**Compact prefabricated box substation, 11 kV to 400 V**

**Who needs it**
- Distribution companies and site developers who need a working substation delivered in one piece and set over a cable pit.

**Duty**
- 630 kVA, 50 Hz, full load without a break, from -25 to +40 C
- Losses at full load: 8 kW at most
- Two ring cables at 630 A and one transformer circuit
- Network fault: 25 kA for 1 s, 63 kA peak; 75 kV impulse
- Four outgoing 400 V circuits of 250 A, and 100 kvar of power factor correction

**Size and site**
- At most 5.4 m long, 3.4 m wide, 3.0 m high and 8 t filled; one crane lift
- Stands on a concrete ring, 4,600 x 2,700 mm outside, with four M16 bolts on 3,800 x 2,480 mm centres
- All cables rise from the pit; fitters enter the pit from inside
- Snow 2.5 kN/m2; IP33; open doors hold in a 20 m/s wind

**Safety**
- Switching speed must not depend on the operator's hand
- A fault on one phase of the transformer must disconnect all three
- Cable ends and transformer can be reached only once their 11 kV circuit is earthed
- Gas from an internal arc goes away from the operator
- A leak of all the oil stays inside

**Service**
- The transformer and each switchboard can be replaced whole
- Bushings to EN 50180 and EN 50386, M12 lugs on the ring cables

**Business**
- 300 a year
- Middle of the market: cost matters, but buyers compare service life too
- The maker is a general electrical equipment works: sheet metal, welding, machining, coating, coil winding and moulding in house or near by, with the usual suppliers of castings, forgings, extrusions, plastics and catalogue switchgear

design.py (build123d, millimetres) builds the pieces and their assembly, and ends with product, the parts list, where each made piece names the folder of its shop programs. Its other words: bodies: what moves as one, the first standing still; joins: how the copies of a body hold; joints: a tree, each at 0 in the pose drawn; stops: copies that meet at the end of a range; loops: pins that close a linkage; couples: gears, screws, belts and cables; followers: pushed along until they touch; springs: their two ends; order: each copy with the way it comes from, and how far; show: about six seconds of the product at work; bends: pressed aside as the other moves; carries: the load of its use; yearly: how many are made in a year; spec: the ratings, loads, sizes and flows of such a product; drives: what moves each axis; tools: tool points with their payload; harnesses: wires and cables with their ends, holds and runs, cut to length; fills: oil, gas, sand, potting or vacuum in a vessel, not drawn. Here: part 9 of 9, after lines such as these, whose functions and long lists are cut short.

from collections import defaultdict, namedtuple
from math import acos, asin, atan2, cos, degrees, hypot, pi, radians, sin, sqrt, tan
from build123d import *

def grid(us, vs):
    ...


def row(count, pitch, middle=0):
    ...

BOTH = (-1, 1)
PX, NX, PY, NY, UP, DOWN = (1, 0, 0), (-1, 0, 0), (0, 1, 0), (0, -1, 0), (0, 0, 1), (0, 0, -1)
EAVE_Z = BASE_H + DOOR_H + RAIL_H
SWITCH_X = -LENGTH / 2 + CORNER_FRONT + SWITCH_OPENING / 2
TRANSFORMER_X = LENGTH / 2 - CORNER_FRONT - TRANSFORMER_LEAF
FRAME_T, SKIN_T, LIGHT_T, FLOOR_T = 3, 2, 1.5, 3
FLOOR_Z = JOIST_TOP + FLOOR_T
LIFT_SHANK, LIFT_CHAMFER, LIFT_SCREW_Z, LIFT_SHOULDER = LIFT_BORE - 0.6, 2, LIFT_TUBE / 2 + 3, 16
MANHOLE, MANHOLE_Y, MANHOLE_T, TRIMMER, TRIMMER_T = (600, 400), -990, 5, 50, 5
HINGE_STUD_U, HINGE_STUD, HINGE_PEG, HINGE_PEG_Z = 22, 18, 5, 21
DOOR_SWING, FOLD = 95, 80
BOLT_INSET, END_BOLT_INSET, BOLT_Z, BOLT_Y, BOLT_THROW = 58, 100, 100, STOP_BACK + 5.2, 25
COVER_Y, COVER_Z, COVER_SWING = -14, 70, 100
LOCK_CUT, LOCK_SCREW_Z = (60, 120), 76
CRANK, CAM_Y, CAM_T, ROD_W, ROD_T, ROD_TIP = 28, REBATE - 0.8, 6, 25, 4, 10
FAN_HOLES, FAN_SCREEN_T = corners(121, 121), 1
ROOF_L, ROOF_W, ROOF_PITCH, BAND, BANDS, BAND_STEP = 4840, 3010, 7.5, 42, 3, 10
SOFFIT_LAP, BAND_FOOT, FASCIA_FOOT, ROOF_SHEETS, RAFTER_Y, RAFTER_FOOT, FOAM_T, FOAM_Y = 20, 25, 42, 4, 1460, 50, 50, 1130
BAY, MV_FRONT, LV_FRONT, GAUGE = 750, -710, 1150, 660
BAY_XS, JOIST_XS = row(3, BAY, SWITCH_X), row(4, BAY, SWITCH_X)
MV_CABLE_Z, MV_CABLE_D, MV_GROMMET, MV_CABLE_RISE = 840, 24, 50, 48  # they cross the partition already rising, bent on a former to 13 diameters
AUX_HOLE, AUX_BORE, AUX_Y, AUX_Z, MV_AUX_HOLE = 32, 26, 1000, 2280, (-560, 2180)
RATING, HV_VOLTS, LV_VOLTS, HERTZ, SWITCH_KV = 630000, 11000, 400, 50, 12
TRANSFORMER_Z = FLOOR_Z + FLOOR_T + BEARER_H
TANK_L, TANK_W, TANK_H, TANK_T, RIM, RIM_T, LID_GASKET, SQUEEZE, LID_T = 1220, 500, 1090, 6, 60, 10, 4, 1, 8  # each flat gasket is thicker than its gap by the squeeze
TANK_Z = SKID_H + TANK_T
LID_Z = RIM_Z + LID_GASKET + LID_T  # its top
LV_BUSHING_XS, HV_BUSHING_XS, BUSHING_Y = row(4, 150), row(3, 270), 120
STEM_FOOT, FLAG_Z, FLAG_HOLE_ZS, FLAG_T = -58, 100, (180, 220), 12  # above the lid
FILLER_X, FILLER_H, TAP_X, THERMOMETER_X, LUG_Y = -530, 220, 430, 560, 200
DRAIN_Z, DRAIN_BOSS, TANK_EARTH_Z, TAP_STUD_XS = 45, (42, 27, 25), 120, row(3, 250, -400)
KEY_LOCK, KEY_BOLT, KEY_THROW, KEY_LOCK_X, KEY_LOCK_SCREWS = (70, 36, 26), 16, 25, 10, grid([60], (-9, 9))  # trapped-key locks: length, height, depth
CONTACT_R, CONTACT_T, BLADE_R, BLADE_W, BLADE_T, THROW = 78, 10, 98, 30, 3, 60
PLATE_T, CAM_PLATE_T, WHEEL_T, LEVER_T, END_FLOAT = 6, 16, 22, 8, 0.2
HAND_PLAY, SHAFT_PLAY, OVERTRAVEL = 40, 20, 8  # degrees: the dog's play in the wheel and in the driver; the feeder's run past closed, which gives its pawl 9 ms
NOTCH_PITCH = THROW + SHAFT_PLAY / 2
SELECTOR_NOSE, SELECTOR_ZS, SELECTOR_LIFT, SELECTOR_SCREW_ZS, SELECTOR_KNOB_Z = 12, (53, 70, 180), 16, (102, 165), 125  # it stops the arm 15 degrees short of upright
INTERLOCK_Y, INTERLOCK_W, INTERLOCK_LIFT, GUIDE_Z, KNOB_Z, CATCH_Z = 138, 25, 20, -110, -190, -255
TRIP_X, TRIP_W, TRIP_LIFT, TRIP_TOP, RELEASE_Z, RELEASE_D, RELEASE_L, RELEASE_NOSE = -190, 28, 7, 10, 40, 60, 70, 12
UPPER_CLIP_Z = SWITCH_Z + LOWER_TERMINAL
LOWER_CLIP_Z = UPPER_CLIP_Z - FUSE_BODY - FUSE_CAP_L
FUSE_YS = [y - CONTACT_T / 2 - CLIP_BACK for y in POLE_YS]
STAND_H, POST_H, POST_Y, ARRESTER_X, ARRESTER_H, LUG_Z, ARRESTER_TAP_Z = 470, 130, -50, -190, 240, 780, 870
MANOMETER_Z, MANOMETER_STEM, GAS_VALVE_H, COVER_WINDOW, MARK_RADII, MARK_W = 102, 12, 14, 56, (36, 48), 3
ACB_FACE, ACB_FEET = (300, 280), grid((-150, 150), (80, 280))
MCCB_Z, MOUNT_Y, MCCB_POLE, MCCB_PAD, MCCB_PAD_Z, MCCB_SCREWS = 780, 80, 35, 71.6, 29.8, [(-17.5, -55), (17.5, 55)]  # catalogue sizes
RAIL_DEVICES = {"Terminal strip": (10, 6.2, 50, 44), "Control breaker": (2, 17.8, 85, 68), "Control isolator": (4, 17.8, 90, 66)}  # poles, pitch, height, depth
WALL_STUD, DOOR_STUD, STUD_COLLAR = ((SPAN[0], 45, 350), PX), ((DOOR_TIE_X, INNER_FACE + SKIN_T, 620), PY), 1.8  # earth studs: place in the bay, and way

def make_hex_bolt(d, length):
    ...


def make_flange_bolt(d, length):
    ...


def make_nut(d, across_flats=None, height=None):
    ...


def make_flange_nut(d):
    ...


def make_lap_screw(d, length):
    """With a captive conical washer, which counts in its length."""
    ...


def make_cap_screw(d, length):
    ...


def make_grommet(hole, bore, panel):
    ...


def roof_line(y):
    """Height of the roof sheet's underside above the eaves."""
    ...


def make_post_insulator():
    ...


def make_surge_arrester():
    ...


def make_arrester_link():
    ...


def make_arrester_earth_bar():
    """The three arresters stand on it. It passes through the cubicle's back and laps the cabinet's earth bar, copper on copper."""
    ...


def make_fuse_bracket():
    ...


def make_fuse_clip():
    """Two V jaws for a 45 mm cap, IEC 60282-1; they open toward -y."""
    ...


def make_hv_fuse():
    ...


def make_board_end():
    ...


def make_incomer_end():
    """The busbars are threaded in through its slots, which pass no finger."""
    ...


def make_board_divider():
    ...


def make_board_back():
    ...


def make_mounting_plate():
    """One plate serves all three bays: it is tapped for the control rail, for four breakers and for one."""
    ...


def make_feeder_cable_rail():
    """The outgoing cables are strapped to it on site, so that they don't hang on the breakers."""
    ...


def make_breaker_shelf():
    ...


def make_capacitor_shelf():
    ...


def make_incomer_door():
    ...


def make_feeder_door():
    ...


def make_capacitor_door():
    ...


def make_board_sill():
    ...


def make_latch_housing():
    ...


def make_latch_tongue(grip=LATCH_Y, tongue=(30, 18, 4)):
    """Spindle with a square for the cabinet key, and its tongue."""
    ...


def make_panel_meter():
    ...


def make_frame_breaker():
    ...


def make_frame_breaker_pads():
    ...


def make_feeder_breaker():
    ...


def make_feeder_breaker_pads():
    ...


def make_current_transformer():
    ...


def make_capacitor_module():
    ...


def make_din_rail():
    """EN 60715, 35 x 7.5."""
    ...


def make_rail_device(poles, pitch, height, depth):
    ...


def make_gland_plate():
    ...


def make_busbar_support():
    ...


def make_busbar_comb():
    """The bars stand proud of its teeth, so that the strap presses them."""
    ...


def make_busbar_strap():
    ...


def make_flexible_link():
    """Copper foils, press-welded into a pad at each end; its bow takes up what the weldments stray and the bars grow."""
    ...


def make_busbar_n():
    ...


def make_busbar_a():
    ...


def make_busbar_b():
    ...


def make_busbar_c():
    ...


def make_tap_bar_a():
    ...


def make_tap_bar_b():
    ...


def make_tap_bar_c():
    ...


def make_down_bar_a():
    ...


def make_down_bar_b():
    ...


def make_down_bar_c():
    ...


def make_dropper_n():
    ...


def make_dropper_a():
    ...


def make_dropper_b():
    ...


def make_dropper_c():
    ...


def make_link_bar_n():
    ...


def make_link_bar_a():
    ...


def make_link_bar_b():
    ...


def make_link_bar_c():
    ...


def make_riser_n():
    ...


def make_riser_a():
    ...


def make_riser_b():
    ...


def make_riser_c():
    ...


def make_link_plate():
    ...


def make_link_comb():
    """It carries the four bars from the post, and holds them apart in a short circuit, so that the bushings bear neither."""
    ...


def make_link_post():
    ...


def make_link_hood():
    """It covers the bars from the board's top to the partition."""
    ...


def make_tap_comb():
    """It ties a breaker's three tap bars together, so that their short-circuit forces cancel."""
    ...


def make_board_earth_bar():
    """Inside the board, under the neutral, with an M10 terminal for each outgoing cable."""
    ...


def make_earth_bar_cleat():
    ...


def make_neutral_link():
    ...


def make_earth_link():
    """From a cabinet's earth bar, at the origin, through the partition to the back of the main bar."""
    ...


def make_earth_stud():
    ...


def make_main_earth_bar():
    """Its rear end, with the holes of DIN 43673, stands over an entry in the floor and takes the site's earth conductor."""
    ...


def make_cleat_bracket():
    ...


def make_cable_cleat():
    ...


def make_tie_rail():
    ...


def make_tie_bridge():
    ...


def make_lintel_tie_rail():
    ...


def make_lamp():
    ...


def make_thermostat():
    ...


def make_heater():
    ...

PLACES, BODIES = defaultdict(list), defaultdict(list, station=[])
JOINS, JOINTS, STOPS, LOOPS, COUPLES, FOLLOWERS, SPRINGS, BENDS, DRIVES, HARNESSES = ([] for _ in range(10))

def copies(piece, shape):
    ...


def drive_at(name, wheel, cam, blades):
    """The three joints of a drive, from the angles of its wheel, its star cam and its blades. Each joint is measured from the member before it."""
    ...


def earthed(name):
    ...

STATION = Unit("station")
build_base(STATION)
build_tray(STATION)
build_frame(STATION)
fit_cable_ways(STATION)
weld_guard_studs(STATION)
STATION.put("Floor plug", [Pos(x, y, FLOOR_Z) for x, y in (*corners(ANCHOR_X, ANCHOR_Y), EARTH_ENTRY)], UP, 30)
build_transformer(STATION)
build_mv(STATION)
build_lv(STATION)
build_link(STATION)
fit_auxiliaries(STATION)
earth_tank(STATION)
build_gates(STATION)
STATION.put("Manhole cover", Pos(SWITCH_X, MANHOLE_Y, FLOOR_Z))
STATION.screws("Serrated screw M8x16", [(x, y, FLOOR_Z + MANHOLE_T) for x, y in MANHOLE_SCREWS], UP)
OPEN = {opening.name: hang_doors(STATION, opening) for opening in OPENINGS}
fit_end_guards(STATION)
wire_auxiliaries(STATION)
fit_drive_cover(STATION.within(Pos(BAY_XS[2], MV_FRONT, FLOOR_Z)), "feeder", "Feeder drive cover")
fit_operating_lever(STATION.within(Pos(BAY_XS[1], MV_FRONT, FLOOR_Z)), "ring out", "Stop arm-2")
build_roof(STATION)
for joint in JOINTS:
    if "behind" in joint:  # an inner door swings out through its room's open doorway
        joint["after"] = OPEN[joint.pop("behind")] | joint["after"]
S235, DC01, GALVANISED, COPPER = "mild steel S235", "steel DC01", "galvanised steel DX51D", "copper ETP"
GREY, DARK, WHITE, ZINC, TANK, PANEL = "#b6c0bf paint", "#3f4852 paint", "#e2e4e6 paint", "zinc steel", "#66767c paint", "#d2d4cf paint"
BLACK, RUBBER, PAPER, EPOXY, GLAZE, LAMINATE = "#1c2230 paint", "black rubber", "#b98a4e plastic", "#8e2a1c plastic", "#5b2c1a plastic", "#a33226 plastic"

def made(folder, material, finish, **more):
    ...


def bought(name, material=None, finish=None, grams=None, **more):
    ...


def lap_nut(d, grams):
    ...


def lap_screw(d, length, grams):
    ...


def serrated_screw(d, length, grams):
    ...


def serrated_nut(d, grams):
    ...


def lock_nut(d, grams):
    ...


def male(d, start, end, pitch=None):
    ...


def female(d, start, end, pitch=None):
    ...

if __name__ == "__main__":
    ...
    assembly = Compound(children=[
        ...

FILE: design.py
        *copies("Post insulator", make_post_insulator()),  # Post insulator
        *copies("Surge arrester", make_surge_arrester()),  # Surge arrester
        *copies("Arrester link", make_arrester_link()),  # Arrester link
        *copies("Arrester earth bar", make_arrester_earth_bar()),  # Arrester earth bar
        *copies("Fuse bracket", make_fuse_bracket()),  # Fuse bracket
        *copies("Fuse clip", make_fuse_clip()),  # Fuse clip
        *copies("Terminal screw", make_lap_screw(10, 16)),  # Terminal screw
        *copies("HV fuse", make_hv_fuse()),  # HV fuse
        *copies("Incomer end", make_incomer_end()),  # Incomer end
        *copies("Board end", make_board_end()),  # Board end
        *copies("Board divider", make_board_divider()),  # Board divider
        *copies("Board back", make_board_back()),  # Board back
        *copies("Board sill", make_board_sill()),  # Board sill
        *copies("Mounting plate", make_mounting_plate()),  # Mounting plate
        *copies("Feeder cable rail", make_feeder_cable_rail()),  # Feeder cable rail
        *copies("Breaker shelf", make_breaker_shelf()),  # Breaker shelf
        *copies("Capacitor shelf", make_capacitor_shelf()),  # Capacitor shelf
        *copies("Busbar support", make_busbar_support()),  # Busbar support
        *copies("Incomer door", make_incomer_door()),  # Incomer door
        *copies("Feeder door", make_feeder_door()),  # Feeder door
        *copies("Capacitor door", make_capacitor_door()),  # Capacitor door
        *copies("Gland plate", make_gland_plate()),  # Gland plate
        *copies("Latch housing", make_latch_housing()),  # Latch housing
        *copies("Latch tongue", make_latch_tongue()),  # Latch tongue
        *copies("Latch nut", make_nut(22, 27, 5)),  # Latch nut
        *copies("Panel meter", make_panel_meter()),  # Panel meter
        *copies("Capacitor controller", make_panel_meter()),  # Capacitor controller
        *copies("Frame breaker", make_frame_breaker()),  # Frame breaker
        *copies("Frame breaker pads", make_frame_breaker_pads()),  # Frame breaker pads
        *copies("Feeder breaker", make_feeder_breaker()),  # Feeder breaker
        *copies("Feeder breaker pads", make_feeder_breaker_pads()),  # Feeder breaker pads
        *copies("Breaker screw", make_cap_screw(5, 90)),  # Breaker screw

        *copies("Current transformer", make_current_transformer()),  # Current transformer
        *copies("Capacitor module", make_capacitor_module()),  # Capacitor module
        *copies("DIN rail", make_din_rail()),  # DIN rail
        *copies("Control breaker", make_rail_device(*RAIL_DEVICES["Control breaker"])),  # Control breaker
        *copies("Control isolator", make_rail_device(*RAIL_DEVICES["Control isolator"])),  # Control isolator
        *copies("Terminal strip", make_rail_device(*RAIL_DEVICES["Terminal strip"])),  # Terminal strip
        *copies("Busbar comb", make_busbar_comb()),  # Busbar comb
        *copies("Busbar strap", make_busbar_strap()),  # Busbar strap
        *copies("Comb bolt", make_hex_bolt(10, 90)),  # Comb bolt
        *copies("Busbar n", make_busbar_n()),  # Busbar n
        *copies("Busbar a", make_busbar_a()),  # Busbar a
        *copies("Busbar b", make_busbar_b()),  # Busbar b
        *copies("Busbar c", make_busbar_c()),  # Busbar c
        *copies("Tap bar a", make_tap_bar_a()),  # Tap bar a
        *copies("Tap bar b", make_tap_bar_b()),  # Tap bar b
        *copies("Tap bar c", make_tap_bar_c()),  # Tap bar c
        *copies("Tap comb", make_tap_comb()),  # Tap comb
        *copies("Down bar a", make_down_bar_a()),  # Down bar a
        *copies("Down bar b", make_down_bar_b()),  # Down bar b
        *copies("Down bar c", make_down_bar_c()),  # Down bar c
        *copies("Dropper n", make_dropper_n()),  # Dropper n
        *copies("Dropper a", make_dropper_a()),  # Dropper a
        *copies("Dropper b", make_dropper_b()),  # Dropper b
        *copies("Dropper c", make_dropper_c()),  # Dropper c
        *copies("Link bar n", make_link_bar_n()),  # Link bar n
        *copies("Link bar a", make_link_bar_a()),  # Link bar a
        *copies("Link bar b", make_link_bar_b()),  # Link bar b
        *copies("Link bar c", make_link_bar_c()),  # Link bar c
        *copies("Riser n", make_riser_n()),  # Riser n
        *copies("Riser a", make_riser_a()),  # Riser a
        *copies("Riser b", make_riser_b()),  # Riser b
        *copies("Riser c", make_riser_c()),  # Riser c
        *copies("Flexible link", make_flexible_link()),  # Flexible link
        *copies("Link plate", make_link_plate()),  # Link plate
        *copies("Link comb", make_link_comb()),  # Link comb
        *copies("Link post", make_link_post()),  # Link post
        *copies("Link hood", make_link_hood()),  # Link hood
        *copies("Bolt M8x60", make_flange_bolt(8, 60)),  # Bolt M8x60
        *copies("Earth screw", make_flange_bolt(5, 6)),  # Earth screw
        *copies("Earth stud", make_earth_stud()),  # Earth stud
        *copies("Earth nut", make_flange_nut(6)),  # Earth nut
        *copies("Main earth bar", make_main_earth_bar()),  # Main earth bar
        *copies("Earth link", make_earth_link()),  # Earth link
        *copies("Board earth bar", make_board_earth_bar()),  # Board earth bar
        *copies("Earth bar cleat", make_earth_bar_cleat()),  # Earth bar cleat
        *copies("Neutral link", make_neutral_link()),  # Neutral link
        *copies("Cleat bracket", make_cleat_bracket()),  # Cleat bracket
        *copies("Cable cleat", make_cable_cleat()),  # Cable cleat
        *copies("Tie rail", make_tie_rail()),  # Tie rail
        *copies("Tie bridge", make_tie_bridge()),  # Tie bridge
        *copies("Lintel tie rail", make_lintel_tie_rail()),  # Lintel tie rail
        *copies("MV grommet", make_grommet(MV_GROMMET, 36, SKIN_T)),  # MV grommet
        *copies("Grommet", make_grommet(AUX_HOLE, AUX_BORE, SKIN_T)),  # Grommet
        *copies("Lamp", make_lamp()),  # Lamp
        *copies("Thermostat", make_thermostat()),  # Thermostat
        *copies("Heater", make_heater()),  # Heater
    ])

RELEASE = "shunt release, tubular pull solenoid 60 x 70 with return spring, 230 V pulse rated, 170 N over 7 mm"
KEYED = "trapped-key bolt interlock, bolt 16, throw 25, one of three with one key"
QUARTER_TURN = "steel quarter-turn cabinet latch M22 with detent, square key 7, tongue to suit"
STROKE = [(NOTCH_PITCH / 2, NOTCH_PITCH / 2, NOTCH_PITCH / 2 - SHAFT_PLAY), (NOTCH_PITCH / 2, NOTCH_PITCH, THROW),
          (1.5 * NOTCH_PITCH, 1.5 * NOTCH_PITCH, 1.5 * NOTCH_PITCH - SHAFT_PLAY)]  # wheel, star cam and blades: on the first crest, thrown open, on the second crest
product = {
    "name": "Prefabricated box substation 630 kVA, 11 / 0.4 kV",
    "yearly": 300,
    # It stands by its weight; the foundation and its bolts are the site's
    "pieces": {
        # Base and frame: welded, then blasted and painted
        "Base beam long": made("base_beam_long", S235, DARK),
        "Base beam end": made("base_beam_end", S235, DARK),
        "Anchor plate": made("anchor_plate", S235, DARK),
        "Cubicle joist": made("cubicle_joist", S235, DARK),
        "Lifting tube": made("lifting_tube", S235, DARK),
        "Lifting pin": made("lifting_pin", "alloy steel 42CrMo4", DARK),
        "Lifting pin screw": bought("shoulder screw 10 x 16, M8 x 13, with locking patch", "stainless steel 304", "steel", 24, threads=[male(8, (0, 0, -LIFT_SHOULDER), (0, 0, -LIFT_SHOULDER - 13))]),
        "MV floor": made("mv_floor", S235, DARK),
        "LV floor": made("lv_floor", S235, DARK),
        "Transformer floor": made("transformer_floor", S235, DARK),
        "Relief floor": made("relief_floor", S235, DARK),
        "Floor plug": bought("membrane grommet for a 40 mm hole in 3 mm plate", "rubber EPDM", RUBBER, 9),
        "Manhole trimmer": made("manhole_trimmer", S235, DARK),
        "Manhole cover": made("manhole_cover", S235, DARK),
        "Corner post left": made("corner_post_left", S235, GREY),
        "Corner post right": made("corner_post_right", S235, GREY),
        "Corner post plain": made("corner_post_plain", S235, GREY),
        "Middle post": made("middle_post", S235, GREY),
        "Wall post": made("wall_post", S235, GREY),
        "Top rail long": made("top_rail_long", S235, GREY),
        "Top rail end": made("top_rail_end", S235, GREY),
        "Switch door stop": made("switch_door_stop", S235, GREY),
        "Transformer door stop": made("transformer_door_stop", S235, GREY),
        "End front door stop": made("end_front_door_stop", S235, GREY),
        "End rear door stop": made("end_rear_door_stop", S235, GREY),
        "Wall panel back": made("wall_panel_back", DC01, GREY),
        "Wall panel front": made("wall_panel_front", DC01, GREY),
        "Wall panel rear": made("wall_panel_rear", DC01, GREY),
        "MV partition": made("mv_partition", DC01, GREY),
        "LV partition": made("lv_partition", DC01, GREY),
        "Long partition": made("long_partition", DC01, GREY),
        # Roof
        "Ceiling": made("ceiling", DC01, GREY),
        "Eave soffit": made("eave_soffit", DC01, GREY),
        "Verge soffit": made("verge_soffit", DC01, GREY),
        "Eave band": made("eave_band", DC01, GREY),
        "Verge band": made("verge_band", DC01, GREY),
        "Eave fascia": made("eave_fascia", DC01, GREY),
        "Gable": made("gable", DC01, GREY),
        "Rafter": made("rafter", DC01, GREY),
        "Roof sheet": made("roof_sheet", DC01, GREY),
        "Roof foam": made("roof_foam", "foam", "#d9c98a plastic"),
        "Roof weld nut": bought("hexagon weld nut M12, DIN 929", "mild steel", "steel", 14, threads=[female(12, (0, 0, 0), (0, 0, 10))]),
        "Roof washer": bought("extra large washer M12, 44 x 4, ISO 7094", "mild steel", ZINC, 43),
        # Doors
        "Transformer leaf left": made("transformer_leaf_left", DC01, GREY),
        "Transformer leaf right": made("transformer_leaf_right", DC01, GREY),
        "Narrow leaf left": made("narrow_leaf_left", DC01, GREY),
        "Narrow leaf right": made("narrow_leaf_right", DC01, GREY),
        "Wide leaf left": made("wide_leaf_left", DC01, GREY),
        "Wide leaf right": made("wide_leaf_right", DC01, GREY),
        "LV leaf left": made("lv_leaf_left", DC01, GREY),
        "LV leaf right": made("lv_leaf_right", DC01, GREY),
        "End leaf front": made("end_leaf_front", DC01, GREY),
        "End leaf rear": made("end_leaf_rear", DC01, GREY),
        "Rear leaf": made("rear_leaf", DC01, GREY),
        "Stiffener": made("stiffener", S235, GREY),
        "Hinge stiffener": made("hinge_stiffener", S235, GREY),
        "Hinge stile": made("hinge_stile", S235, GREY),
        "Meeting strip": made("meeting_strip", DC01, GREY),
        "Meeting gasket": bought("self-adhesive EPDM sponge strip 25 x 9, 2.03 m", "foam", RUBBER, 85),
        "Switch door gasket": bought("self-adhesive EPDM sponge strip 25 x 9, 9.2 m", "foam", RUBBER, 370),
        "Transformer door gasket": bought("self-adhesive EPDM sponge strip 25 x 9, 7.8 m", "foam", RUBBER, 310),
        "End front door gasket": bought("self-adhesive EPDM sponge strip 25 x 9, 7 m", "foam", RUBBER, 280),
        "End rear door gasket": bought("self-adhesive EPDM sponge strip 25 x 9, 5.9 m", "foam", RUBBER, 240),
        "Hinge fixed wing": bought("steel cabinet hinge 60 x 60, 180 degrees, two M8 studs, locating pegs", "cast steel", BLACK, 135, threads=[male(8, (-HINGE_STUD_U, 0, 0), (-HINGE_STUD_U, HINGE_STUD, 0))]),
        "Hinge moving wing": bought("steel cabinet hinge 60 x 60, 180 degrees, two M8 studs, locating pegs", "cast steel", BLACK, 125, threads=[male(8, (HINGE_STUD_U, 0, 0), (HINGE_STUD_U, HINGE_STUD, 0))]),
        "Long stay track": made("long_stay_track", S235, GREY),
        "Wide stay track": made("wide_stay_track", S235, GREY),
        "Long stay arm": made("long_stay_arm", S235, ZINC),
        "Wide stay arm": made("wide_stay_arm", S235, ZINC),
        "Short stay track": made("short_stay_track", S235, GREY),
        "Short stay arm": made("short_stay_arm", S235, ZINC),
        "Stay pillar": made("stay_pillar", S235, DARK),
        "Stay knob": made("stay_knob", "steel C45", ZINC),
        "Door bolt case": bought("weld-on spring bolt 10 mm with detent, throw 25", "mild steel", ZINC, 110),
        "Door bolt": bought("weld-on spring bolt 10 mm with detent, throw 25", "mild steel", ZINC, 130),
        "Lock case": bought("substation door lock 86 x 170 with rain cover, quarter turn, keyed", "zinc", "#8d969c paint", 620, threads=[female(5, (0, 0, s * LOCK_SCREW_Z), (0, -7, s * LOCK_SCREW_Z)) for s in BOTH]),
        "Lock cover": bought("substation door lock 86 x 170 with rain cover, quarter turn, keyed", "zinc", "#a3adb1 paint", 220),
        "Lock handle": bought("substation door lock 86 x 170 with rain cover, quarter turn, keyed", "zinc", "chrome", 130, threads=[female(6, (0, CAM_Y + CAM_T - 0.2, 0), (0, CAM_Y - 10, 0))]),
        "Lock screw": bought("ISO7045 M5x8"),
        "Lock cam": made("lock_cam", S235, ZINC),
        "Rod cam": made("rod_cam", S235, ZINC),
        "Cam screw": serrated_screw(6, 10, 6),
        "Crank pin": bought("shoulder screw 8 x 5, M6 x 6, with locking patch", "stainless steel 304", "steel", 8, threads=[male(6, (0, 0, -5), (0, 0, -11))]),
        "Lock rod upper": made("lock_rod_upper", S235, ZINC),
        "Lock rod lower": made("lock_rod_lower", S235, ZINC),
        "Rod guide": made("rod_guide", S235, GREY),
        "Lock label": bought("self-adhesive label plate 78 x 114", "PVC", "white plastic", 6),
        "Lifting label": bought("self-adhesive label plate 70 x 100", "aluminium 1050-H14", "aluminium", 9),
        "Room sign": made("room_sign", "aluminium 5052-H32", "#e2a12b paint"),
        "Warning sign": made("warning_sign", "aluminium 5052-H32", "#d9dcd4 paint"),
        "Sign rivet": bought("blind rivet ISO 15977 4 x 8", "aluminium AlMg3.5", "aluminium", 0.7, set=True),
        "Window pane": bought("toughened glass pane 490 x 414 x 4, grey tint", "glass", "#34465a plastic", 2030),
        "Glazing bar": made("glazing_bar", DC01, GREY),
        "Fan hood": made("fan_hood", DC01, GREY),
        "Fan screen": bought("framed fan screen 280 x 280, stainless mesh 2 mm", "stainless steel 304", "steel", 230),
        "Tapping screw": bought("TAPPING 4.8x19"),
        "Fan frame": bought("axial fan 280 x 280 x 80 with guard, outer-rotor motor 230 V 120 W, 2500 rpm", "aluminium A380", BLACK, 2700, threads=[female(5, (x, y, 0), (x, y, 10)) for x, y in FAN_HOLES]),
        "Fan impeller": bought("axial fan 280 x 280 x 80 with guard, outer-rotor motor 230 V 120 W, 2500 rpm", "mild steel", BLACK, 1100),
        "Louvre rail": made("louvre_rail", "aluminium 6063-T6", WHITE),
        "Louvre stile": made("louvre_stile", "aluminium 6063-T6", WHITE),
        "Louvre slat": made("louvre_slat", "aluminium 6063-T6", WHITE),
        "Dust screen": bought("framed dust screen 440 x 710, stainless mesh 2 mm", "stainless steel 304", "steel", 1300),
        "Louvre rivet": bought("blind rivet ISO 15977 4 x 12", "aluminium AlMg3.5", "aluminium", 0.9, set=True),
        # Transformer
        "Oil tray": made("oil_tray", S235, DARK),
        "Oil tray end": made("oil_tray_end", S235, DARK),
        "Transformer rail": made("transformer_rail", S235, DARK),
        "Skid": made("skid", S235, TANK),
        "Tank floor": made("tank_floor", S235, TANK),
        "Fin wall": made("fin_wall", S235, TANK),
        "Fin tie": made("fin_tie", S235, "steel"),
        "Fin rod": made("fin_rod", S235, TANK),
        "Tank end": made("tank_end", S235, TANK),
        "Tank drain end": made("tank_drain_end", S235, TANK),
        "Tank rim long": made("tank_rim_long", S235, TANK),
        "Tank rim end": made("tank_rim_end", S235, TANK),
        "Lid stop": made("lid_stop", S235, TANK),
        "Earth boss": made("earth_boss", "stainless steel 304", "steel"),
        "Drain boss": made("drain_boss", S235, TANK),
        "Drain valve": bought("oil drain and sampling valve DN 20, M27 x 2 with seal, capped", "brass CW617N", "brass", 480, threads=[male(27, (0, 0, 0), (0, 0, -16), 2)]),
        "Lid gasket": made("lid_gasket", "rubber NBR", RUBBER),
        "Tank lid": made("tank_lid", S235, TANK),
        "Bushing plate": made("bushing_plate", "stainless steel 304", TANK),
        "Lifting lug": made("lifting_lug", S235, GREY),
        "Filler pipe": made("filler_pipe", S235, TANK),
        "Relief valve": bought("oil level indicator with pressure relief valve 35 kPa, M52 x 2 with seal", "aluminium A380", "aluminium", 900, threads=[male(52, (0, 0, 0), (0, 0, -18), 2)]),
        "Conservator shell": made("conservator_shell", S235, TANK),
        "Conservator end": made("conservator_end", S235, TANK),
        "Conservator saddle": made("conservator_saddle", S235, TANK),
        "Oil pipe": made("oil_pipe", S235, TANK),
        "Level gauge": bought("magnetic oil level gauge, dial 80, M27 x 2 with seal", "aluminium A380", "aluminium", 400, threads=[male(27, (0, 0, 0), (0, 0, -16), 2)]),
        "Breather": bought("silica gel breather 0.5 kg, upright, with check valves, M27 x 2 with seal", "PC", "#d88a30 plastic", 1000, threads=[male(27, (0, 0, 0), (0, 0, -16), 2)]),
        "Thermometer": bought("dial thermometer 100 mm, 0 to 120 C, in a pocket M27 x 2 with seal", "stainless steel 304", "steel", 600, threads=[male(27, (0, 0, 0), (0, 0, -20), 2)]),
        "Tap changer": bought("off-circuit tap changer 12 kV 63 A, 3 phases, 5 positions with detent, sealed neck", "phenolic laminate", PAPER, 2100, threads=[male(30, (0, 0, 0), (0, 0, 24), 2)]),
        "Tap knob": bought("off-circuit tap changer 12 kV 63 A, 3 phases, 5 positions with detent, sealed neck", "aluminium A380", "red paint", 70),
        "Outer limb": made("outer_limb", "grain-oriented electrical steel", "#5c6066 paint"),
        "Centre limb": made("centre_limb", "grain-oriented electrical steel", "#5c6066 paint"),
        "Yoke": made("yoke", "grain-oriented electrical steel", "#5c6066 paint"),
        "Yoke pad": made("yoke_pad", "pressboard", PAPER),
        "Yoke clamp": made("yoke_clamp", S235, "#a8321e paint"),
        "Yoke bolt": bought("hexagon bolt M16 x 280, ISO 4014", "bolt steel 23MnB4", ZINC, 470, threads=[male(16, (0, 0, -223), (0, 0, -280))]),
        "Tie rod": bought("ROD M12x540"),
        "Core foot": made("core_foot", "densified wood", "beech"),
        "Foot bolt": bought("ISO4017 M12x80"),
        "Core hanger": made("core_hanger", S235, TANK),
        "Hanger shim": made("hanger_shim", S235, "steel"),
        "Pressure board": made("pressure_board", "densified wood", "beech"),
        "Lead board": made("lead_board", "densified wood", "beech"),
        "Lead rail": made("lead_rail", "densified wood", "beech"),
        "Core tube": made("core_tube", "insulation winding", PAPER),
        "LV winding": made("lv_winding", "copper winding", "copper"),
        "Barrier tube": made("barrier_tube", "insulation winding", PAPER),
        "HV winding": made("hv_winding", "copper winding", "copper"),
        "End collar": made("end_collar", "insulation winding", PAPER),
        "Phase lead a": made("phase_lead_a", COPPER, "copper"),
        "Phase lead b": made("phase_lead_b", COPPER, "copper"),
        "Phase lead c": made("phase_lead_c", COPPER, "copper"),
        "Star lead": made("star_lead", COPPER, "copper"),
        "Star bar": made("star_bar", COPPER, "copper"),
        "Neutral lead": made("neutral_lead", COPPER, "copper"),
        "LV gasket": made("lv_gasket", "rubber NBR", RUBBER),
        "LV porcelain": made("lv_porcelain", "porcelain", GLAZE),
        "LV inner porcelain": made("lv_inner_porcelain", "porcelain", GLAZE),
        "LV stem": made("lv_stem", COPPER, "copper"),
        "Stem seal": made("stem_seal", "rubber NBR", RUBBER),
        "LV cap": made("lv_cap", "brass C360", "brass"),
        "Stem nut": bought("thin brass nut M30 x 2", "brass CW617N", "brass", 140, threads=[female(30, (0, 0, 0), (0, 0, 15), 2)]),
        "Terminal flag": bought("bushing flag DIN 43675, 1250 A, M30 x 2", "brass CW617N", "brass", 1400, threads=[female(30, (0, 0, FLAG_Z), (0, 0, FLAG_Z + 44), 2)]),
        "HV gasket": made("hv_gasket", "rubber NBR", RUBBER),
        "HV porcelain": made("hv_porcelain", "porcelain", GLAZE),
        "HV flange half": made("hv_flange_half", "stainless steel 304", "steel"),
        "Bushing stud": bought("drawn-arc weld stud M10 x 45, ISO 13918 RD", "mild steel", ZINC, 26, threads=[male(10, (0, 0, 5), (0, 0, 45))]),
        "HV stem": made("hv_stem", "brass C360", "brass"),
        "Cap seal": made("cap_seal", "rubber NBR", RUBBER),
        "HV cap": made("hv_cap", "brass C360", "brass"),
        "HV nut": bought("ISO4032 M12", "brass CW617N", "brass", 17),
        # Guard gates
        "Gate post left": made("gate_post_left", S235, GREY),
        "Gate post right": made("gate_post_right", S235, GREY),
        "Gate frame tube": made("gate_frame_tube", S235, GREY),
        "Guard gate": made("guard_gate", DC01, "#d8b020 paint"),
        "Gate keep": made("gate_keep", S235, "#d8b020 paint"),
        "Door keep": made("door_keep", S235, GREY),
        "End front guard": made("end_front_guard", DC01, "#d8b020 paint"),
        "End rear guard": made("end_rear_guard", DC01, "#d8b020 paint"),
        "Guard stud": bought("capacitor-discharge weld stud M8 x 12, ISO 13918 PT", "mild steel", "copper", 5, threads=[male(8, (0, 0, 0), (0, 0, 12))]),
        "Key lock": bought(KEYED, "brass CW617N", "brass", 420, threads=[female(5, (x, 0, z), (x, -11, z)) for x, z in KEY_LOCK_SCREWS]),
        "Key lock bolt": bought(KEYED, "stainless steel 304", "steel", 100),
        "Pin hinge fixed": bought("weld-on flag hinge 13 x 80, captive pin", "mild steel", ZINC, 105),
        "Pin hinge moving": bought("weld-on flag hinge 13 x 80, captive pin", "mild steel", ZINC, 55),
        "Gate sensor": bought("inductive switch M18, two-wire, closed when its target leaves, 230 V 0.3 A (2 A for a pulse), 8 mm range", "brass CW617N", "nickel", 70, threads=[male(18, (0, 0, 0), (0, 0, -19), 1)]),
        "Sensor nut": bought("lock nut M18 x 1", "brass CW617N", "nickel", 8, threads=[female(18, (0, 0, 0), (0, 0, 4), 1)]),
        # Screws and nuts of general use
        "Serrated screw M5x12": serrated_screw(5, 12, 4),
        "Serrated screw M8x16": serrated_screw(8, 16, 15),
        "Serrated screw M8x25": serrated_screw(8, 25, 18),
        "Flange nut M8": serrated_nut(8, 7.9),
        "Bolt M12x40": bought("ISO4017 M12x40"),
        "Nut M10": lock_nut(10, 12),
        "Lap bolt": bought("ISO4017 M16x45"),
        "Lap nut M12": lap_nut(12, 28),
        "Lap nut M16": lap_nut(16, 66),
        "Lap screw M8": lap_screw(8, 20, 16),
        "Lap screw M10": lap_screw(10, 30, 34),
        "Lap screw M12": lap_screw(12, 25, 50),
        # MV switchgear
        "Cubicle side left": made("cubicle_side_left", GALVANISED, ZINC),
        "Cubicle side right": made("cubicle_side_right", GALVANISED, ZINC),
        "Cubicle end left": made("cubicle_end_left", GALVANISED, ZINC),
        "Cubicle end right": made("cubicle_end_right", GALVANISED, ZINC),
        "Cubicle back": made("cubicle_back", GALVANISED, ZINC),
        "Arrester bay back": made("arrester_bay_back", GALVANISED, ZINC),
        "Bay spacer": made("bay_spacer", GALVANISED, ZINC),
        "Sling plate": made("sling_plate", S235, PANEL),
        "Ring bottom": made("ring_bottom", GALVANISED, ZINC),
        "Feeder bottom": made("feeder_bottom", GALVANISED, ZINC),
        "Switch deck": made("switch_deck", S235, ZINC),
        "Drive wall": made("drive_wall", DC01, ZINC),
        "Drive cover": made("drive_cover", DC01, PANEL),
        "Socket hasp": made("socket_hasp", DC01, PANEL),
        "Cubicle rivet": bought("blind rivet ISO 15979 4 x 8, steel", "mild steel", ZINC, 1.4, set=True),
        "Deck rivet": bought("blind rivet ISO 15979 4 x 12, steel", "mild steel", ZINC, 1.6, set=True),
        "Cable door": made("cable_door", DC01, PANEL),
        "Door liner": made("door_liner", DC01, PANEL),
        "Door catch": made("door_catch", S235, PANEL),
        "Door latch tongue": bought(QUARTER_TURN, "mild steel", ZINC, 60),
        "Door pull": made("door_pull", DC01, PANEL),
        "Cable door pane": bought("laminated safety glass 260 x 150 x 6", "glass", "clear", 580),
        "Ring cable seal": bought("cable sealing ring for a 70 mm hole, cable 30 to 42", "rubber EPDM", RUBBER, 30),
        "Upper shell": made("upper_shell", "cast epoxy", EPOXY),
        "Lower shell": made("lower_shell", "cast epoxy", EPOXY),
        "Shell nut bar": made("shell_nut_bar", S235, ZINC),
        "Shell gasket": bought("endless round cord seal, cord 5, 1880 long", "rubber EPDM", RUBBER, 42),
        "Shell bolt": bought("hexagon flange bolt M6 x 50, EN 1665, with locking patch", "bolt steel 23MnB4", ZINC, 14, threads=[male(6, (0, 0, -32), (0, 0, -50))]),
        "Gas valve": bought("SF6 filling valve DN 5, self-closing, M10 x 1", "brass CW617N", "brass", 35, threads=[female(10, (0, 0, GAS_VALVE_H), (0, 0, 3), 1)]),
        "Gas gauge": bought("SF6 density gauge 63 mm, 0 to 1 bar, long back stem M10 x 1", "stainless steel 304", "steel", 290, threads=[male(10, (0, 0, 0), (0, 0, -9), 1)]),
        "Upper contact": made("upper_contact", COPPER, "silver"),
        "Lower contact": made("lower_contact", COPPER, "silver"),
        "Earth contact": made("earth_contact", COPPER, "silver"),
        "Earth rod": made("earth_rod", COPPER, "copper"),
        "Earth strap": made("earth_strap", COPPER, "tin"),
        "Switch blade": made("switch_blade", "copper CuCr1Zr", "silver"),
        "Contact finger": made("contact_finger", "copper CuCr1Zr", "silver"),
        "Rotor": made("rotor", "cast epoxy", EPOXY),
        "Ring rotor": made("ring_rotor", "cast epoxy", EPOXY),
        "Rotor pivot": made("rotor_pivot", "brass C360", "brass"),
        "Shaft seal": bought("gas-tight double-lip shaft seal 25 x 40 x 7", "rubber EPDM", RUBBER, 12),
        "Switch shaft": made("switch_shaft", "stainless steel 420", "steel"),
        "Drive back plate": made("drive_back_plate", S235, ZINC),
        "Drive front plate": made("drive_front_plate", S235, ZINC),
        "Drive pillar": made("drive_pillar", S235, ZINC),
        "Lever pillar": made("lever_pillar", S235, ZINC),
        "Guide pillar": made("guide_pillar", S235, ZINC),
        "Opening lever pillar": made("opening_lever_pillar", S235, ZINC),
        "Pawl pillar": made("pawl_pillar", S235, ZINC),
        "Spring seat": made("spring_seat", S235, ZINC),
        "Opening spring seat": made("opening_spring_seat", S235, ZINC),
        "Stop pin": bought("ISO2338 12x16"),
        "Switch wheel": made("switch_wheel", "steel C45", "blackened steel"),
        "Operating pinion": made("operating_pinion", "alloy steel 42CrMo4", "blackened steel"),
        "Star cam": made("star_cam", "alloy steel 42CrMo4", "blackened steel"),
        "Dog": bought("hardened dowel pin ISO 8734 12 m6 x 40", "bearing steel 100Cr6", "steel", 35),
        "Ring driver": made("ring_driver", "alloy steel 42CrMo4", "blackened steel"),
        "Stop disc": made("stop_disc", "steel C45", "blackened steel"),
        "Feeder stop disc": made("feeder_stop_disc", "steel C45", "blackened steel"),
        "Stop arm": made("stop_arm", "alloy steel 42CrMo4", "blackened steel"),
        "Selector": made("selector", "structural steel S355", ZINC, threads=[female(8, (0, 0, SELECTOR_KNOB_Z), (0, LEVER_T, SELECTOR_KNOB_Z))]),
        "Selector knob": made("selector_knob", "free-cutting steel 11SMnPb30", ZINC, threads=[male(8, (0, 0, 0), (0, 0, -LEVER_T))]),
        "Cam spacer": made("cam_spacer", S235, ZINC),
        "Roller lever": made("roller_lever", "structural steel S355", ZINC),
        "Cam roller": bought("stud-type track roller 22 x 12, M10 x 1, with locking patch", "bearing steel 100Cr6", "steel", 44, threads=[male(10, (0, 0, 0), (0, 0, -12), 1)]),
        "Pivot screw": bought("shoulder screw 10 x 8, M8 x 11, with locking patch", "alloy steel 42CrMo4", "blackened steel", 19, threads=[male(8, (0, 0, -8.2), (0, 0, -19.2))]),
        "Drive spring": made("drive_spring", "spring steel", "blackened steel"),
        "Position disc": made("position_disc", "aluminium 5052-H32", WHITE),
        "Interlock bar": made("interlock_bar", S235, ZINC, threads=[female(8, (0, 0, KNOB_Z), (0, LEVER_T, KNOB_Z))]),
        "Interlock knob": made("interlock_knob", "free-cutting steel 11SMnPb30", ZINC, threads=[male(8, (0, 0, 0), (0, 0, -LEVER_T))]),
        "Door feeler": made("door_feeler", "stainless spring steel 301", "steel", flexible=True),
        "Lever socket": made("lever_socket", "structural steel S355", ZINC),
        "Lever bar": made("lever_bar", "structural steel S355", ZINC),
        "Trip cam": made("trip_cam", "alloy steel 42CrMo4", "blackened steel"),
        "Feeder driver": made("feeder_driver", "alloy steel 42CrMo4", "blackened steel"),
        "Closing claw": made("closing_claw", "alloy steel 42CrMo4", "blackened steel"),
        "Claw spring": made("claw_spring", "spring steel", "blackened steel"),
        "Claw spring seat": made("claw_spring_seat", S235, ZINC),
        "Crank spacer": made("crank_spacer", S235, ZINC),
        "Opening spring": made("opening_spring", "spring steel", "blackened steel"),
        "Pawl": made("pawl", "steel C45", "blackened steel"),
        "Pawl spring": made("pawl_spring", "spring steel", "blackened steel"),
        "Pawl spring seat": made("pawl_spring_seat", S235, ZINC),
        "Trip bar": made("trip_bar", S235, ZINC, threads=[female(8, (0, 0, KNOB_Z), (0, LEVER_T, KNOB_Z))]),
        "Release bracket": made("release_bracket", S235, ZINC),
        "Trip release": bought(RELEASE, "mild steel", ZINC, 1100, threads=[male(22, (0, 0, 0), (0, 0, -RELEASE_NOSE), 1.5)]),
        "Release plunger": bought(RELEASE, "mild steel", "steel", 110, threads=[male(5, (0, 0, TRIP_TOP - RELEASE_Z), (0, 0, TRIP_TOP - RELEASE_Z - 10))]),
        "Flap shaft": made("flap_shaft", S235, ZINC),
        "Striker flap": made("striker_flap", "G10 laminate", "#b8c48a plastic"),
        "Flap bracket": made("flap_bracket", GALVANISED, ZINC),
        "Feeder drive wall": made("feeder_drive_wall", DC01, ZINC),
        "Feeder drive cover": made("feeder_drive_cover", DC01, PANEL),
        "Earthing crank": made("earthing_crank", S235, ZINC),
        "Cross pin": bought("slotted spring pin ISO 8752 5 x 40, heavy duty, 17.54 kN", "spring steel", "oiled spring steel", 3.7),
        "Earthing link": made("earthing_link", S235, ZINC),
        "Earthing shaft": made("earthing_shaft", S235, "tin"),
        "Earthing lever": made("earthing_lever", S235, "tin"),
        "Earthing knife": made("earthing_knife", COPPER, "tin"),
        "Earthing jaw": made("earthing_jaw", "phosphor bronze", "tin", flexible=True),
        "Jaw rivet": bought("blind rivet ISO 16582 4 x 16, copper", "copper", "copper", 2, set=True),
        "MV busbar": made("mv_busbar", COPPER, "copper"),
        "Cabinet earth bar": made("cabinet_earth_bar", COPPER, "copper"),
        "Cable bar": made("cable_bar", COPPER, "tin"),
        "Divider rail": made("divider_rail", GALVANISED, ZINC),
        "Voltage indicator": bought("three-phase voltage presence indicator 96 x 48, IEC 62271-206, snap-in", "PC V0", "black plastic", 140),
        "Cable rest": made("cable_rest", GALVANISED, ZINC),
        "Ring cleat": made("ring_cleat", "GPO-3 laminate", LAMINATE),
        "Termination": bought("cold-shrink indoor termination 12 kV with crimped lug 35 mm2, M12", "silicone HTV", "#7c8288 plastic", 190),
        "Fuse stand": made("fuse_stand", GALVANISED, ZINC),
        "Insulator stand": made("insulator_stand", GALVANISED, ZINC),
        "Post insulator": bought("post insulator 12 kV with capacitive divider, 130 high, M12 inserts", "cast epoxy", EPOXY, 800, threads=[female(12, (0, 0, 0), (0, 0, 24)), female(12, (0, 0, POST_H), (0, 0, POST_H - 24))]),
        "Surge arrester": bought("metal-oxide surge arrester 15 kV 10 kA, M12", "silicone HTV", "#7c8288 plastic", 1600, threads=[female(12, (0, 0, 0), (0, 0, 24)), female(12, (0, 0, ARRESTER_H), (0, 0, ARRESTER_H - 24))]),
        "Arrester link": made("arrester_link", COPPER, "tin"),
        "Arrester earth bar": made("arrester_earth_bar", COPPER, "tin"),
        "Fuse bracket": made("fuse_bracket", COPPER, "tin"),
        "Fuse clip": made("fuse_clip", "beryllium copper", "silver", flexible=True),
        "Terminal screw": lap_screw(10, 16, 27),
        "HV fuse": bought("HV back-up fuse 12 kV 63 A, 292 mm, with 80 N striker", "porcelain", "#e8e2d4 plastic", 1900),
        # LV board and link
        "Incomer end": made("incomer_end", DC01, PANEL),
        "Board end": made("board_end", DC01, PANEL),
        "Board divider": made("board_divider", DC01, PANEL),
        "Board back": made("board_back", DC01, PANEL),
        "Board sill": made("board_sill", DC01, PANEL),
        "Mounting plate": made("mounting_plate", S235, PANEL),
        "Feeder cable rail": made("feeder_cable_rail", S235, PANEL),
        "Breaker shelf": made("breaker_shelf", S235, PANEL),
        "Capacitor shelf": made("capacitor_shelf", S235, PANEL),
        "Busbar support": made("busbar_support", S235, PANEL),
        "Incomer door": made("incomer_door", DC01, PANEL),
        "Feeder door": made("feeder_door", DC01, PANEL),
        "Capacitor door": made("capacitor_door", DC01, PANEL),
        "Gland plate": made("gland_plate", "aluminium 5052-H32", "aluminium"),
        "Latch housing": bought(QUARTER_TURN, "mild steel", "chrome", 47, threads=[male(22, (0, 0, 0), (0, 0, -18), 1.5)]),
        "Latch tongue": bought(QUARTER_TURN, "mild steel", ZINC, 53),
        "Latch nut": bought("lock nut M22 x 1.5", "mild steel", ZINC, 10, threads=[female(22, (0, 0, 0), (0, 0, 5), 1.5)]),
        "Panel meter": bought("multifunction meter 96 x 96, snap-in, 400 V, 5 A inputs, 5 W", "PC V0", "black plastic", 300),
        "Capacitor controller": bought("power factor controller 96 x 96, snap-in, 230 V 5 W", "PC V0", "black plastic", 300),
        "Frame breaker": bought("air circuit breaker 3-pole 1250 A 50 kA 690 V, fixed", "BMC", "dark grey plastic", 38000, threads=[female(8, (x, y, 0), (x, y, 16)) for x, y in ACB_FEET]),
        "Frame breaker pads": bought("air circuit breaker 3-pole 1250 A 50 kA 690 V, fixed", "silver-plated copper", "silver", 2600),
        "Feeder breaker": bought("moulded-case breaker 3-pole 250 A 36 kA", "BMC", "dark grey plastic", 1290),
        "Feeder breaker pads": bought("moulded-case breaker 3-pole 250 A 36 kA", "silver-plated copper", "silver", 77, threads=[female(8, (x, y, MCCB_PAD_Z), (x, y, MCCB_PAD_Z - 4)) for x, y in grid(row(3, MCCB_POLE), (-MCCB_PAD, MCCB_PAD))]),
        "Breaker screw": bought("ISO4762 M5x90"),
        "Current transformer": bought("bar-mounted current transformer 1000/5, 15 VA, with bar clamp", "PC V0", "black plastic", 550),
        "Capacitor module": bought("switched capacitor module 400 V 50 kvar with fuses", "aluminium 5052-H32", "aluminium", 11000),
        "DIN rail": bought("top-hat rail 35 x 7.5, slotted, 300 long", "mild steel", ZINC, 100),
        "Control breaker": bought("residual-current circuit breaker 2-pole C6 230 V, sprung rail clip", "PA6-GF30 V0", "light grey plastic", 180),
        "Control isolator": bought("fuse switch 4-pole 16 A 400 V 100 kA with surge protector, sprung rail clip", "PA6-GF30 V0", "light grey plastic", 420),
        "Terminal strip": bought("terminal strip 10 x 4 mm2, two earth ways, two bridges, sprung rail clip", "PA6 V0", "light grey plastic", 110),
        "Busbar comb": made("busbar_comb", "GPO-3 laminate", LAMINATE),
        "Busbar strap": made("busbar_strap", "GPO-3 laminate", LAMINATE),
        "Comb bolt": bought("ISO4017 M10x90"),
        "Busbar n": made("busbar_n", COPPER, "copper"),
        "Busbar a": made("busbar_a", COPPER, "copper"),
        "Busbar b": made("busbar_b", COPPER, "copper"),
        "Busbar c": made("busbar_c", COPPER, "copper"),
        "Tap bar a": made("tap_bar_a", COPPER, "tin"),
        "Tap bar b": made("tap_bar_b", COPPER, "tin"),
        "Tap bar c": made("tap_bar_c", COPPER, "tin"),
        "Tap comb": made("tap_comb", "GPO-3 laminate", LAMINATE),
        "Down bar a": made("down_bar_a", COPPER, "tin"),
        "Down bar b": made("down_bar_b", COPPER, "tin"),
        "Down bar c": made("down_bar_c", COPPER, "tin"),
        "Dropper n": made("dropper_n", COPPER, "tin"),
        "Dropper a": made("dropper_a", COPPER, "tin"),
        "Dropper b": made("dropper_b", COPPER, "tin"),
        "Dropper c": made("dropper_c", COPPER, "tin"),
        "Link bar n": made("link_bar_n", COPPER, "copper"),
        "Link bar a": made("link_bar_a", COPPER, "copper"),
        "Link bar b": made("link_bar_b", COPPER, "copper"),
        "Link bar c": made("link_bar_c", COPPER, "copper"),
        "Riser n": made("riser_n", COPPER, "tin"),
        "Riser a": made("riser_a", COPPER, "tin"),
        "Riser b": made("riser_b", COPPER, "tin"),
        "Riser c": made("riser_c", COPPER, "tin"),
        "Flexible link": bought("laminated copper expansion connector 60 x 10 x 280, 1250 A, DIN 46276", COPPER, "tin", 1480),
        "Link plate": made("link_plate", "GPO-3 laminate", LAMINATE),
        "Link comb": made("link_comb", "GPO-3 laminate", LAMINATE),
        "Link post": made("link_post", S235, GREY),
        "Link hood": made("link_hood", DC01, PANEL),
        "Bolt M8x60": bought("hexagon screw M8 x 60 with plain flange, DIN 6921", "bolt steel 23MnB4", ZINC, 29, threads=[male(8, (0, 0, 0), (0, 0, -60))]),
        # Earthing, cable ways and auxiliaries
        "Earth screw": bought("earthing screw M5 x 6 with serrated flange", "bolt steel 23MnB4", ZINC, 3, threads=[male(5, (0, 0, 0), (0, 0, -6))]),
        "Earth stud": bought("earthing weld stud M6 x 12 with flange 18", "mild steel", "copper", 6, threads=[male(6, (0, 0, STUD_COLLAR), (0, 0, 12))]),
        "Earth nut": serrated_nut(6, 3.8),
        "Main earth bar": made("main_earth_bar", COPPER, "tin"),
        "Earth link": made("earth_link", COPPER, "tin"),
        "Board earth bar": made("board_earth_bar", COPPER, "copper"),
        "Earth bar cleat": made("earth_bar_cleat", S235, PANEL),
        "Neutral link": made("neutral_link", COPPER, "tin"),
        "Cleat bracket": made("cleat_bracket", S235, GREY),
        "Cable cleat": made("cable_cleat", "GPO-3 laminate", LAMINATE),
        "Tie rail": made("tie_rail", DC01, GREY),
        "Tie bridge": made("tie_bridge", DC01, PANEL),
        "Lintel tie rail": made("lintel_tie_rail", S235, GREY),
        "MV grommet": bought("grommet for a 50 mm hole, bore 36", "rubber EPDM", RUBBER, 9),
        "Grommet": bought("grommet for a 32 mm hole in 2 to 3 mm sheet, bore 26", "rubber EPDM", RUBBER, 5),
        "Lamp": bought("LED enclosure lamp 230 V 5 W with motion switch and through terminals", "PC V0", "white plastic", 200),
        "Thermostat": bought("room thermostat 0 to 60 C, 230 V 10 A, closes on rise, IP54", "PC V0", "light grey plastic", 250),
        "Heater": bought("enclosure heater 230 V 150 W with thermostat and thermal fuse", "aluminium 6063-T6", "aluminium", 750),
    },
    "bodies": dict(BODIES), "joins": JOINS, "joints": JOINTS, "stops": STOPS, "loops": LOOPS,
    "couples": COUPLES, "followers": FOLLOWERS, "springs": SPRINGS, "bends": BENDS, "drives": DRIVES, "harnesses": HARNESSES, "order": STATION.steps,
    "fills": [{"in": "Tank floor-1", "of": "mineral oil", "litres": 570}, *[{"in": f"Upper shell-{k}", "of": "SF6 gas", "litres": 24} for k in (1, 2, 3)]],
    "carries": [{"on": ["Manhole cover-1"], "newtons": 1500}, {"on": [f"Roof sheet-{k + 1}" for k in range(ROOF_SHEETS)], "newtons": 36000}],  # an operator; 2500 N/m2 of snow
    "tools": [{"on": "Manhole cover-1", "at": [SWITCH_X, MANHOLE_Y, FLOOR_Z + MANHOLE_T], "payload_kg": 150}],
    "show": [
        {"move": {"transformer lock cover": COVER_SWING, "MV lock cover": COVER_SWING}, "seconds": 0.4},
        {"move": {"transformer lock handle": 90, "MV lock handle": 90}, "seconds": 0.4},
        {"move": {"transformer right door": DOOR_SWING, "MV right wide door": FOLD}
            | {f"{door} {end} bolt": BOLT_THROW for door, end in grid(("transformer left door", "MV left wide door"), ("lower", "upper"))}, "seconds": 1},
        {"move": {"transformer left door": DOOR_SWING, "MV left wide door": 170}, "seconds": 1},
        {"move": {"transformer left fan": 1080, "transformer right fan": 1080, "feeder trip": TRIP_LIFT}, "seconds": 0.8, "steady": True},
        {"move": drive_at("feeder", 0, 0, THROW), "seconds": 0.1},
        {"move": drive_at("feeder", *STROKE[0][:2], THROW) | drive_at("ring out", *STROKE[0]), "seconds": 0.3},
        {"move": drive_at("feeder", *STROKE[1]) | drive_at("ring out", *STROKE[1]), "seconds": 0.1},
        {"move": {"feeder selector": SELECTOR_LIFT, "ring out selector": SELECTOR_LIFT}, "seconds": 0.2},
        {"move": drive_at("feeder", *STROKE[2]) | drive_at("ring out", *STROKE[2]), "seconds": 0.4},
        {"move": earthed("feeder") | earthed("ring out") | {"feeder selector": 0, "ring out selector": 0}, "seconds": 0.1},
        {"move": {"feeder interlock": INTERLOCK_LIFT, "ring out interlock": INTERLOCK_LIFT}, "seconds": 0.2},
        {"move": {"feeder key lock": KEY_THROW}, "seconds": 0.2},
        {"move": {"gate bolt": KEY_THROW} | {f"{bay} cable door {place} latch": 90 for bay, place in grid(("feeder", "ring out"), ("lower", "middle", "upper"))}, "seconds": 0.2},
        {"move": dict.fromkeys(("feeder cable door", "ring out cable door", "left gate", "right gate"), 90), "seconds": 1},
    ],

    "spec": {
        "size": [ROOF_L, ROOF_W, round(EAVE_Z + roof_line(0) + SKIN_T)],
        "grams": 6800000,  # an estimate, with oil
        "volts": HV_VOLTS, "amps": 630, "hz": HERTZ, "ka": 25, "bil_kv": 75, "watts_lost": 7000, "cooling": "ONAN", "ip": "IP33", "hot": {"Heater-1": 70},
        "flows": [{"of": "oil", "bar": 0.3, "in": [TRANSFORMER_X + FILLER_X, 0, TRANSFORMER_Z + LID_Z + FILLER_H - 30], "out": [TRANSFORMER_X + TANK_L / 2 + 20, 0, TRANSFORMER_Z + TANK_Z + DRAIN_Z], "bore": 18}],
        "loads": [{"in": "Tank end-1", "bar": 0.35}, {"in": "Upper shell-2", "bar": 0.4}, {"joint": "ring out operating shaft", "newton_metres": 100}],  # relief, gas filling, 250 N on the lever
        "swap": {"pull": list(NY), "grip": "HV fuse-1", "release": "feeder interlock", "live": False, "tools": False},
        "mates": [["HV fuse-1", "HV fuse 292"],
                  ["Fuse clip-1", "HV clips 292", [BAY_XS[2], MV_FRONT + FUSE_YS[0], FLOOR_Z + (LOWER_CLIP_Z + UPPER_CLIP_Z) / 2], list(UP)],
                  ["Tank lid-1", "tank hole 24/250", [TRANSFORMER_X, -BUSHING_Y, TRANSFORMER_Z + LID_Z], list(UP)],
                  ["Bushing plate-1", "tank hole 1/1250", [TRANSFORMER_X + LV_BUSHING_XS[1], BUSHING_Y, TRANSFORMER_Z + LID_Z], list(UP)],
                  ["HV porcelain-2", "bushing 24/250"], ["LV porcelain-2", "bushing 1/1250"],
                  ["Cable bar-4", "bar end 40"], ["Main earth bar-1", "bar end 40"], ["Riser a-1", "bar end 60"], ["DIN rail-1", "DIN rail"], ["Incomer door-1", "cutout 96"]],
    },
}
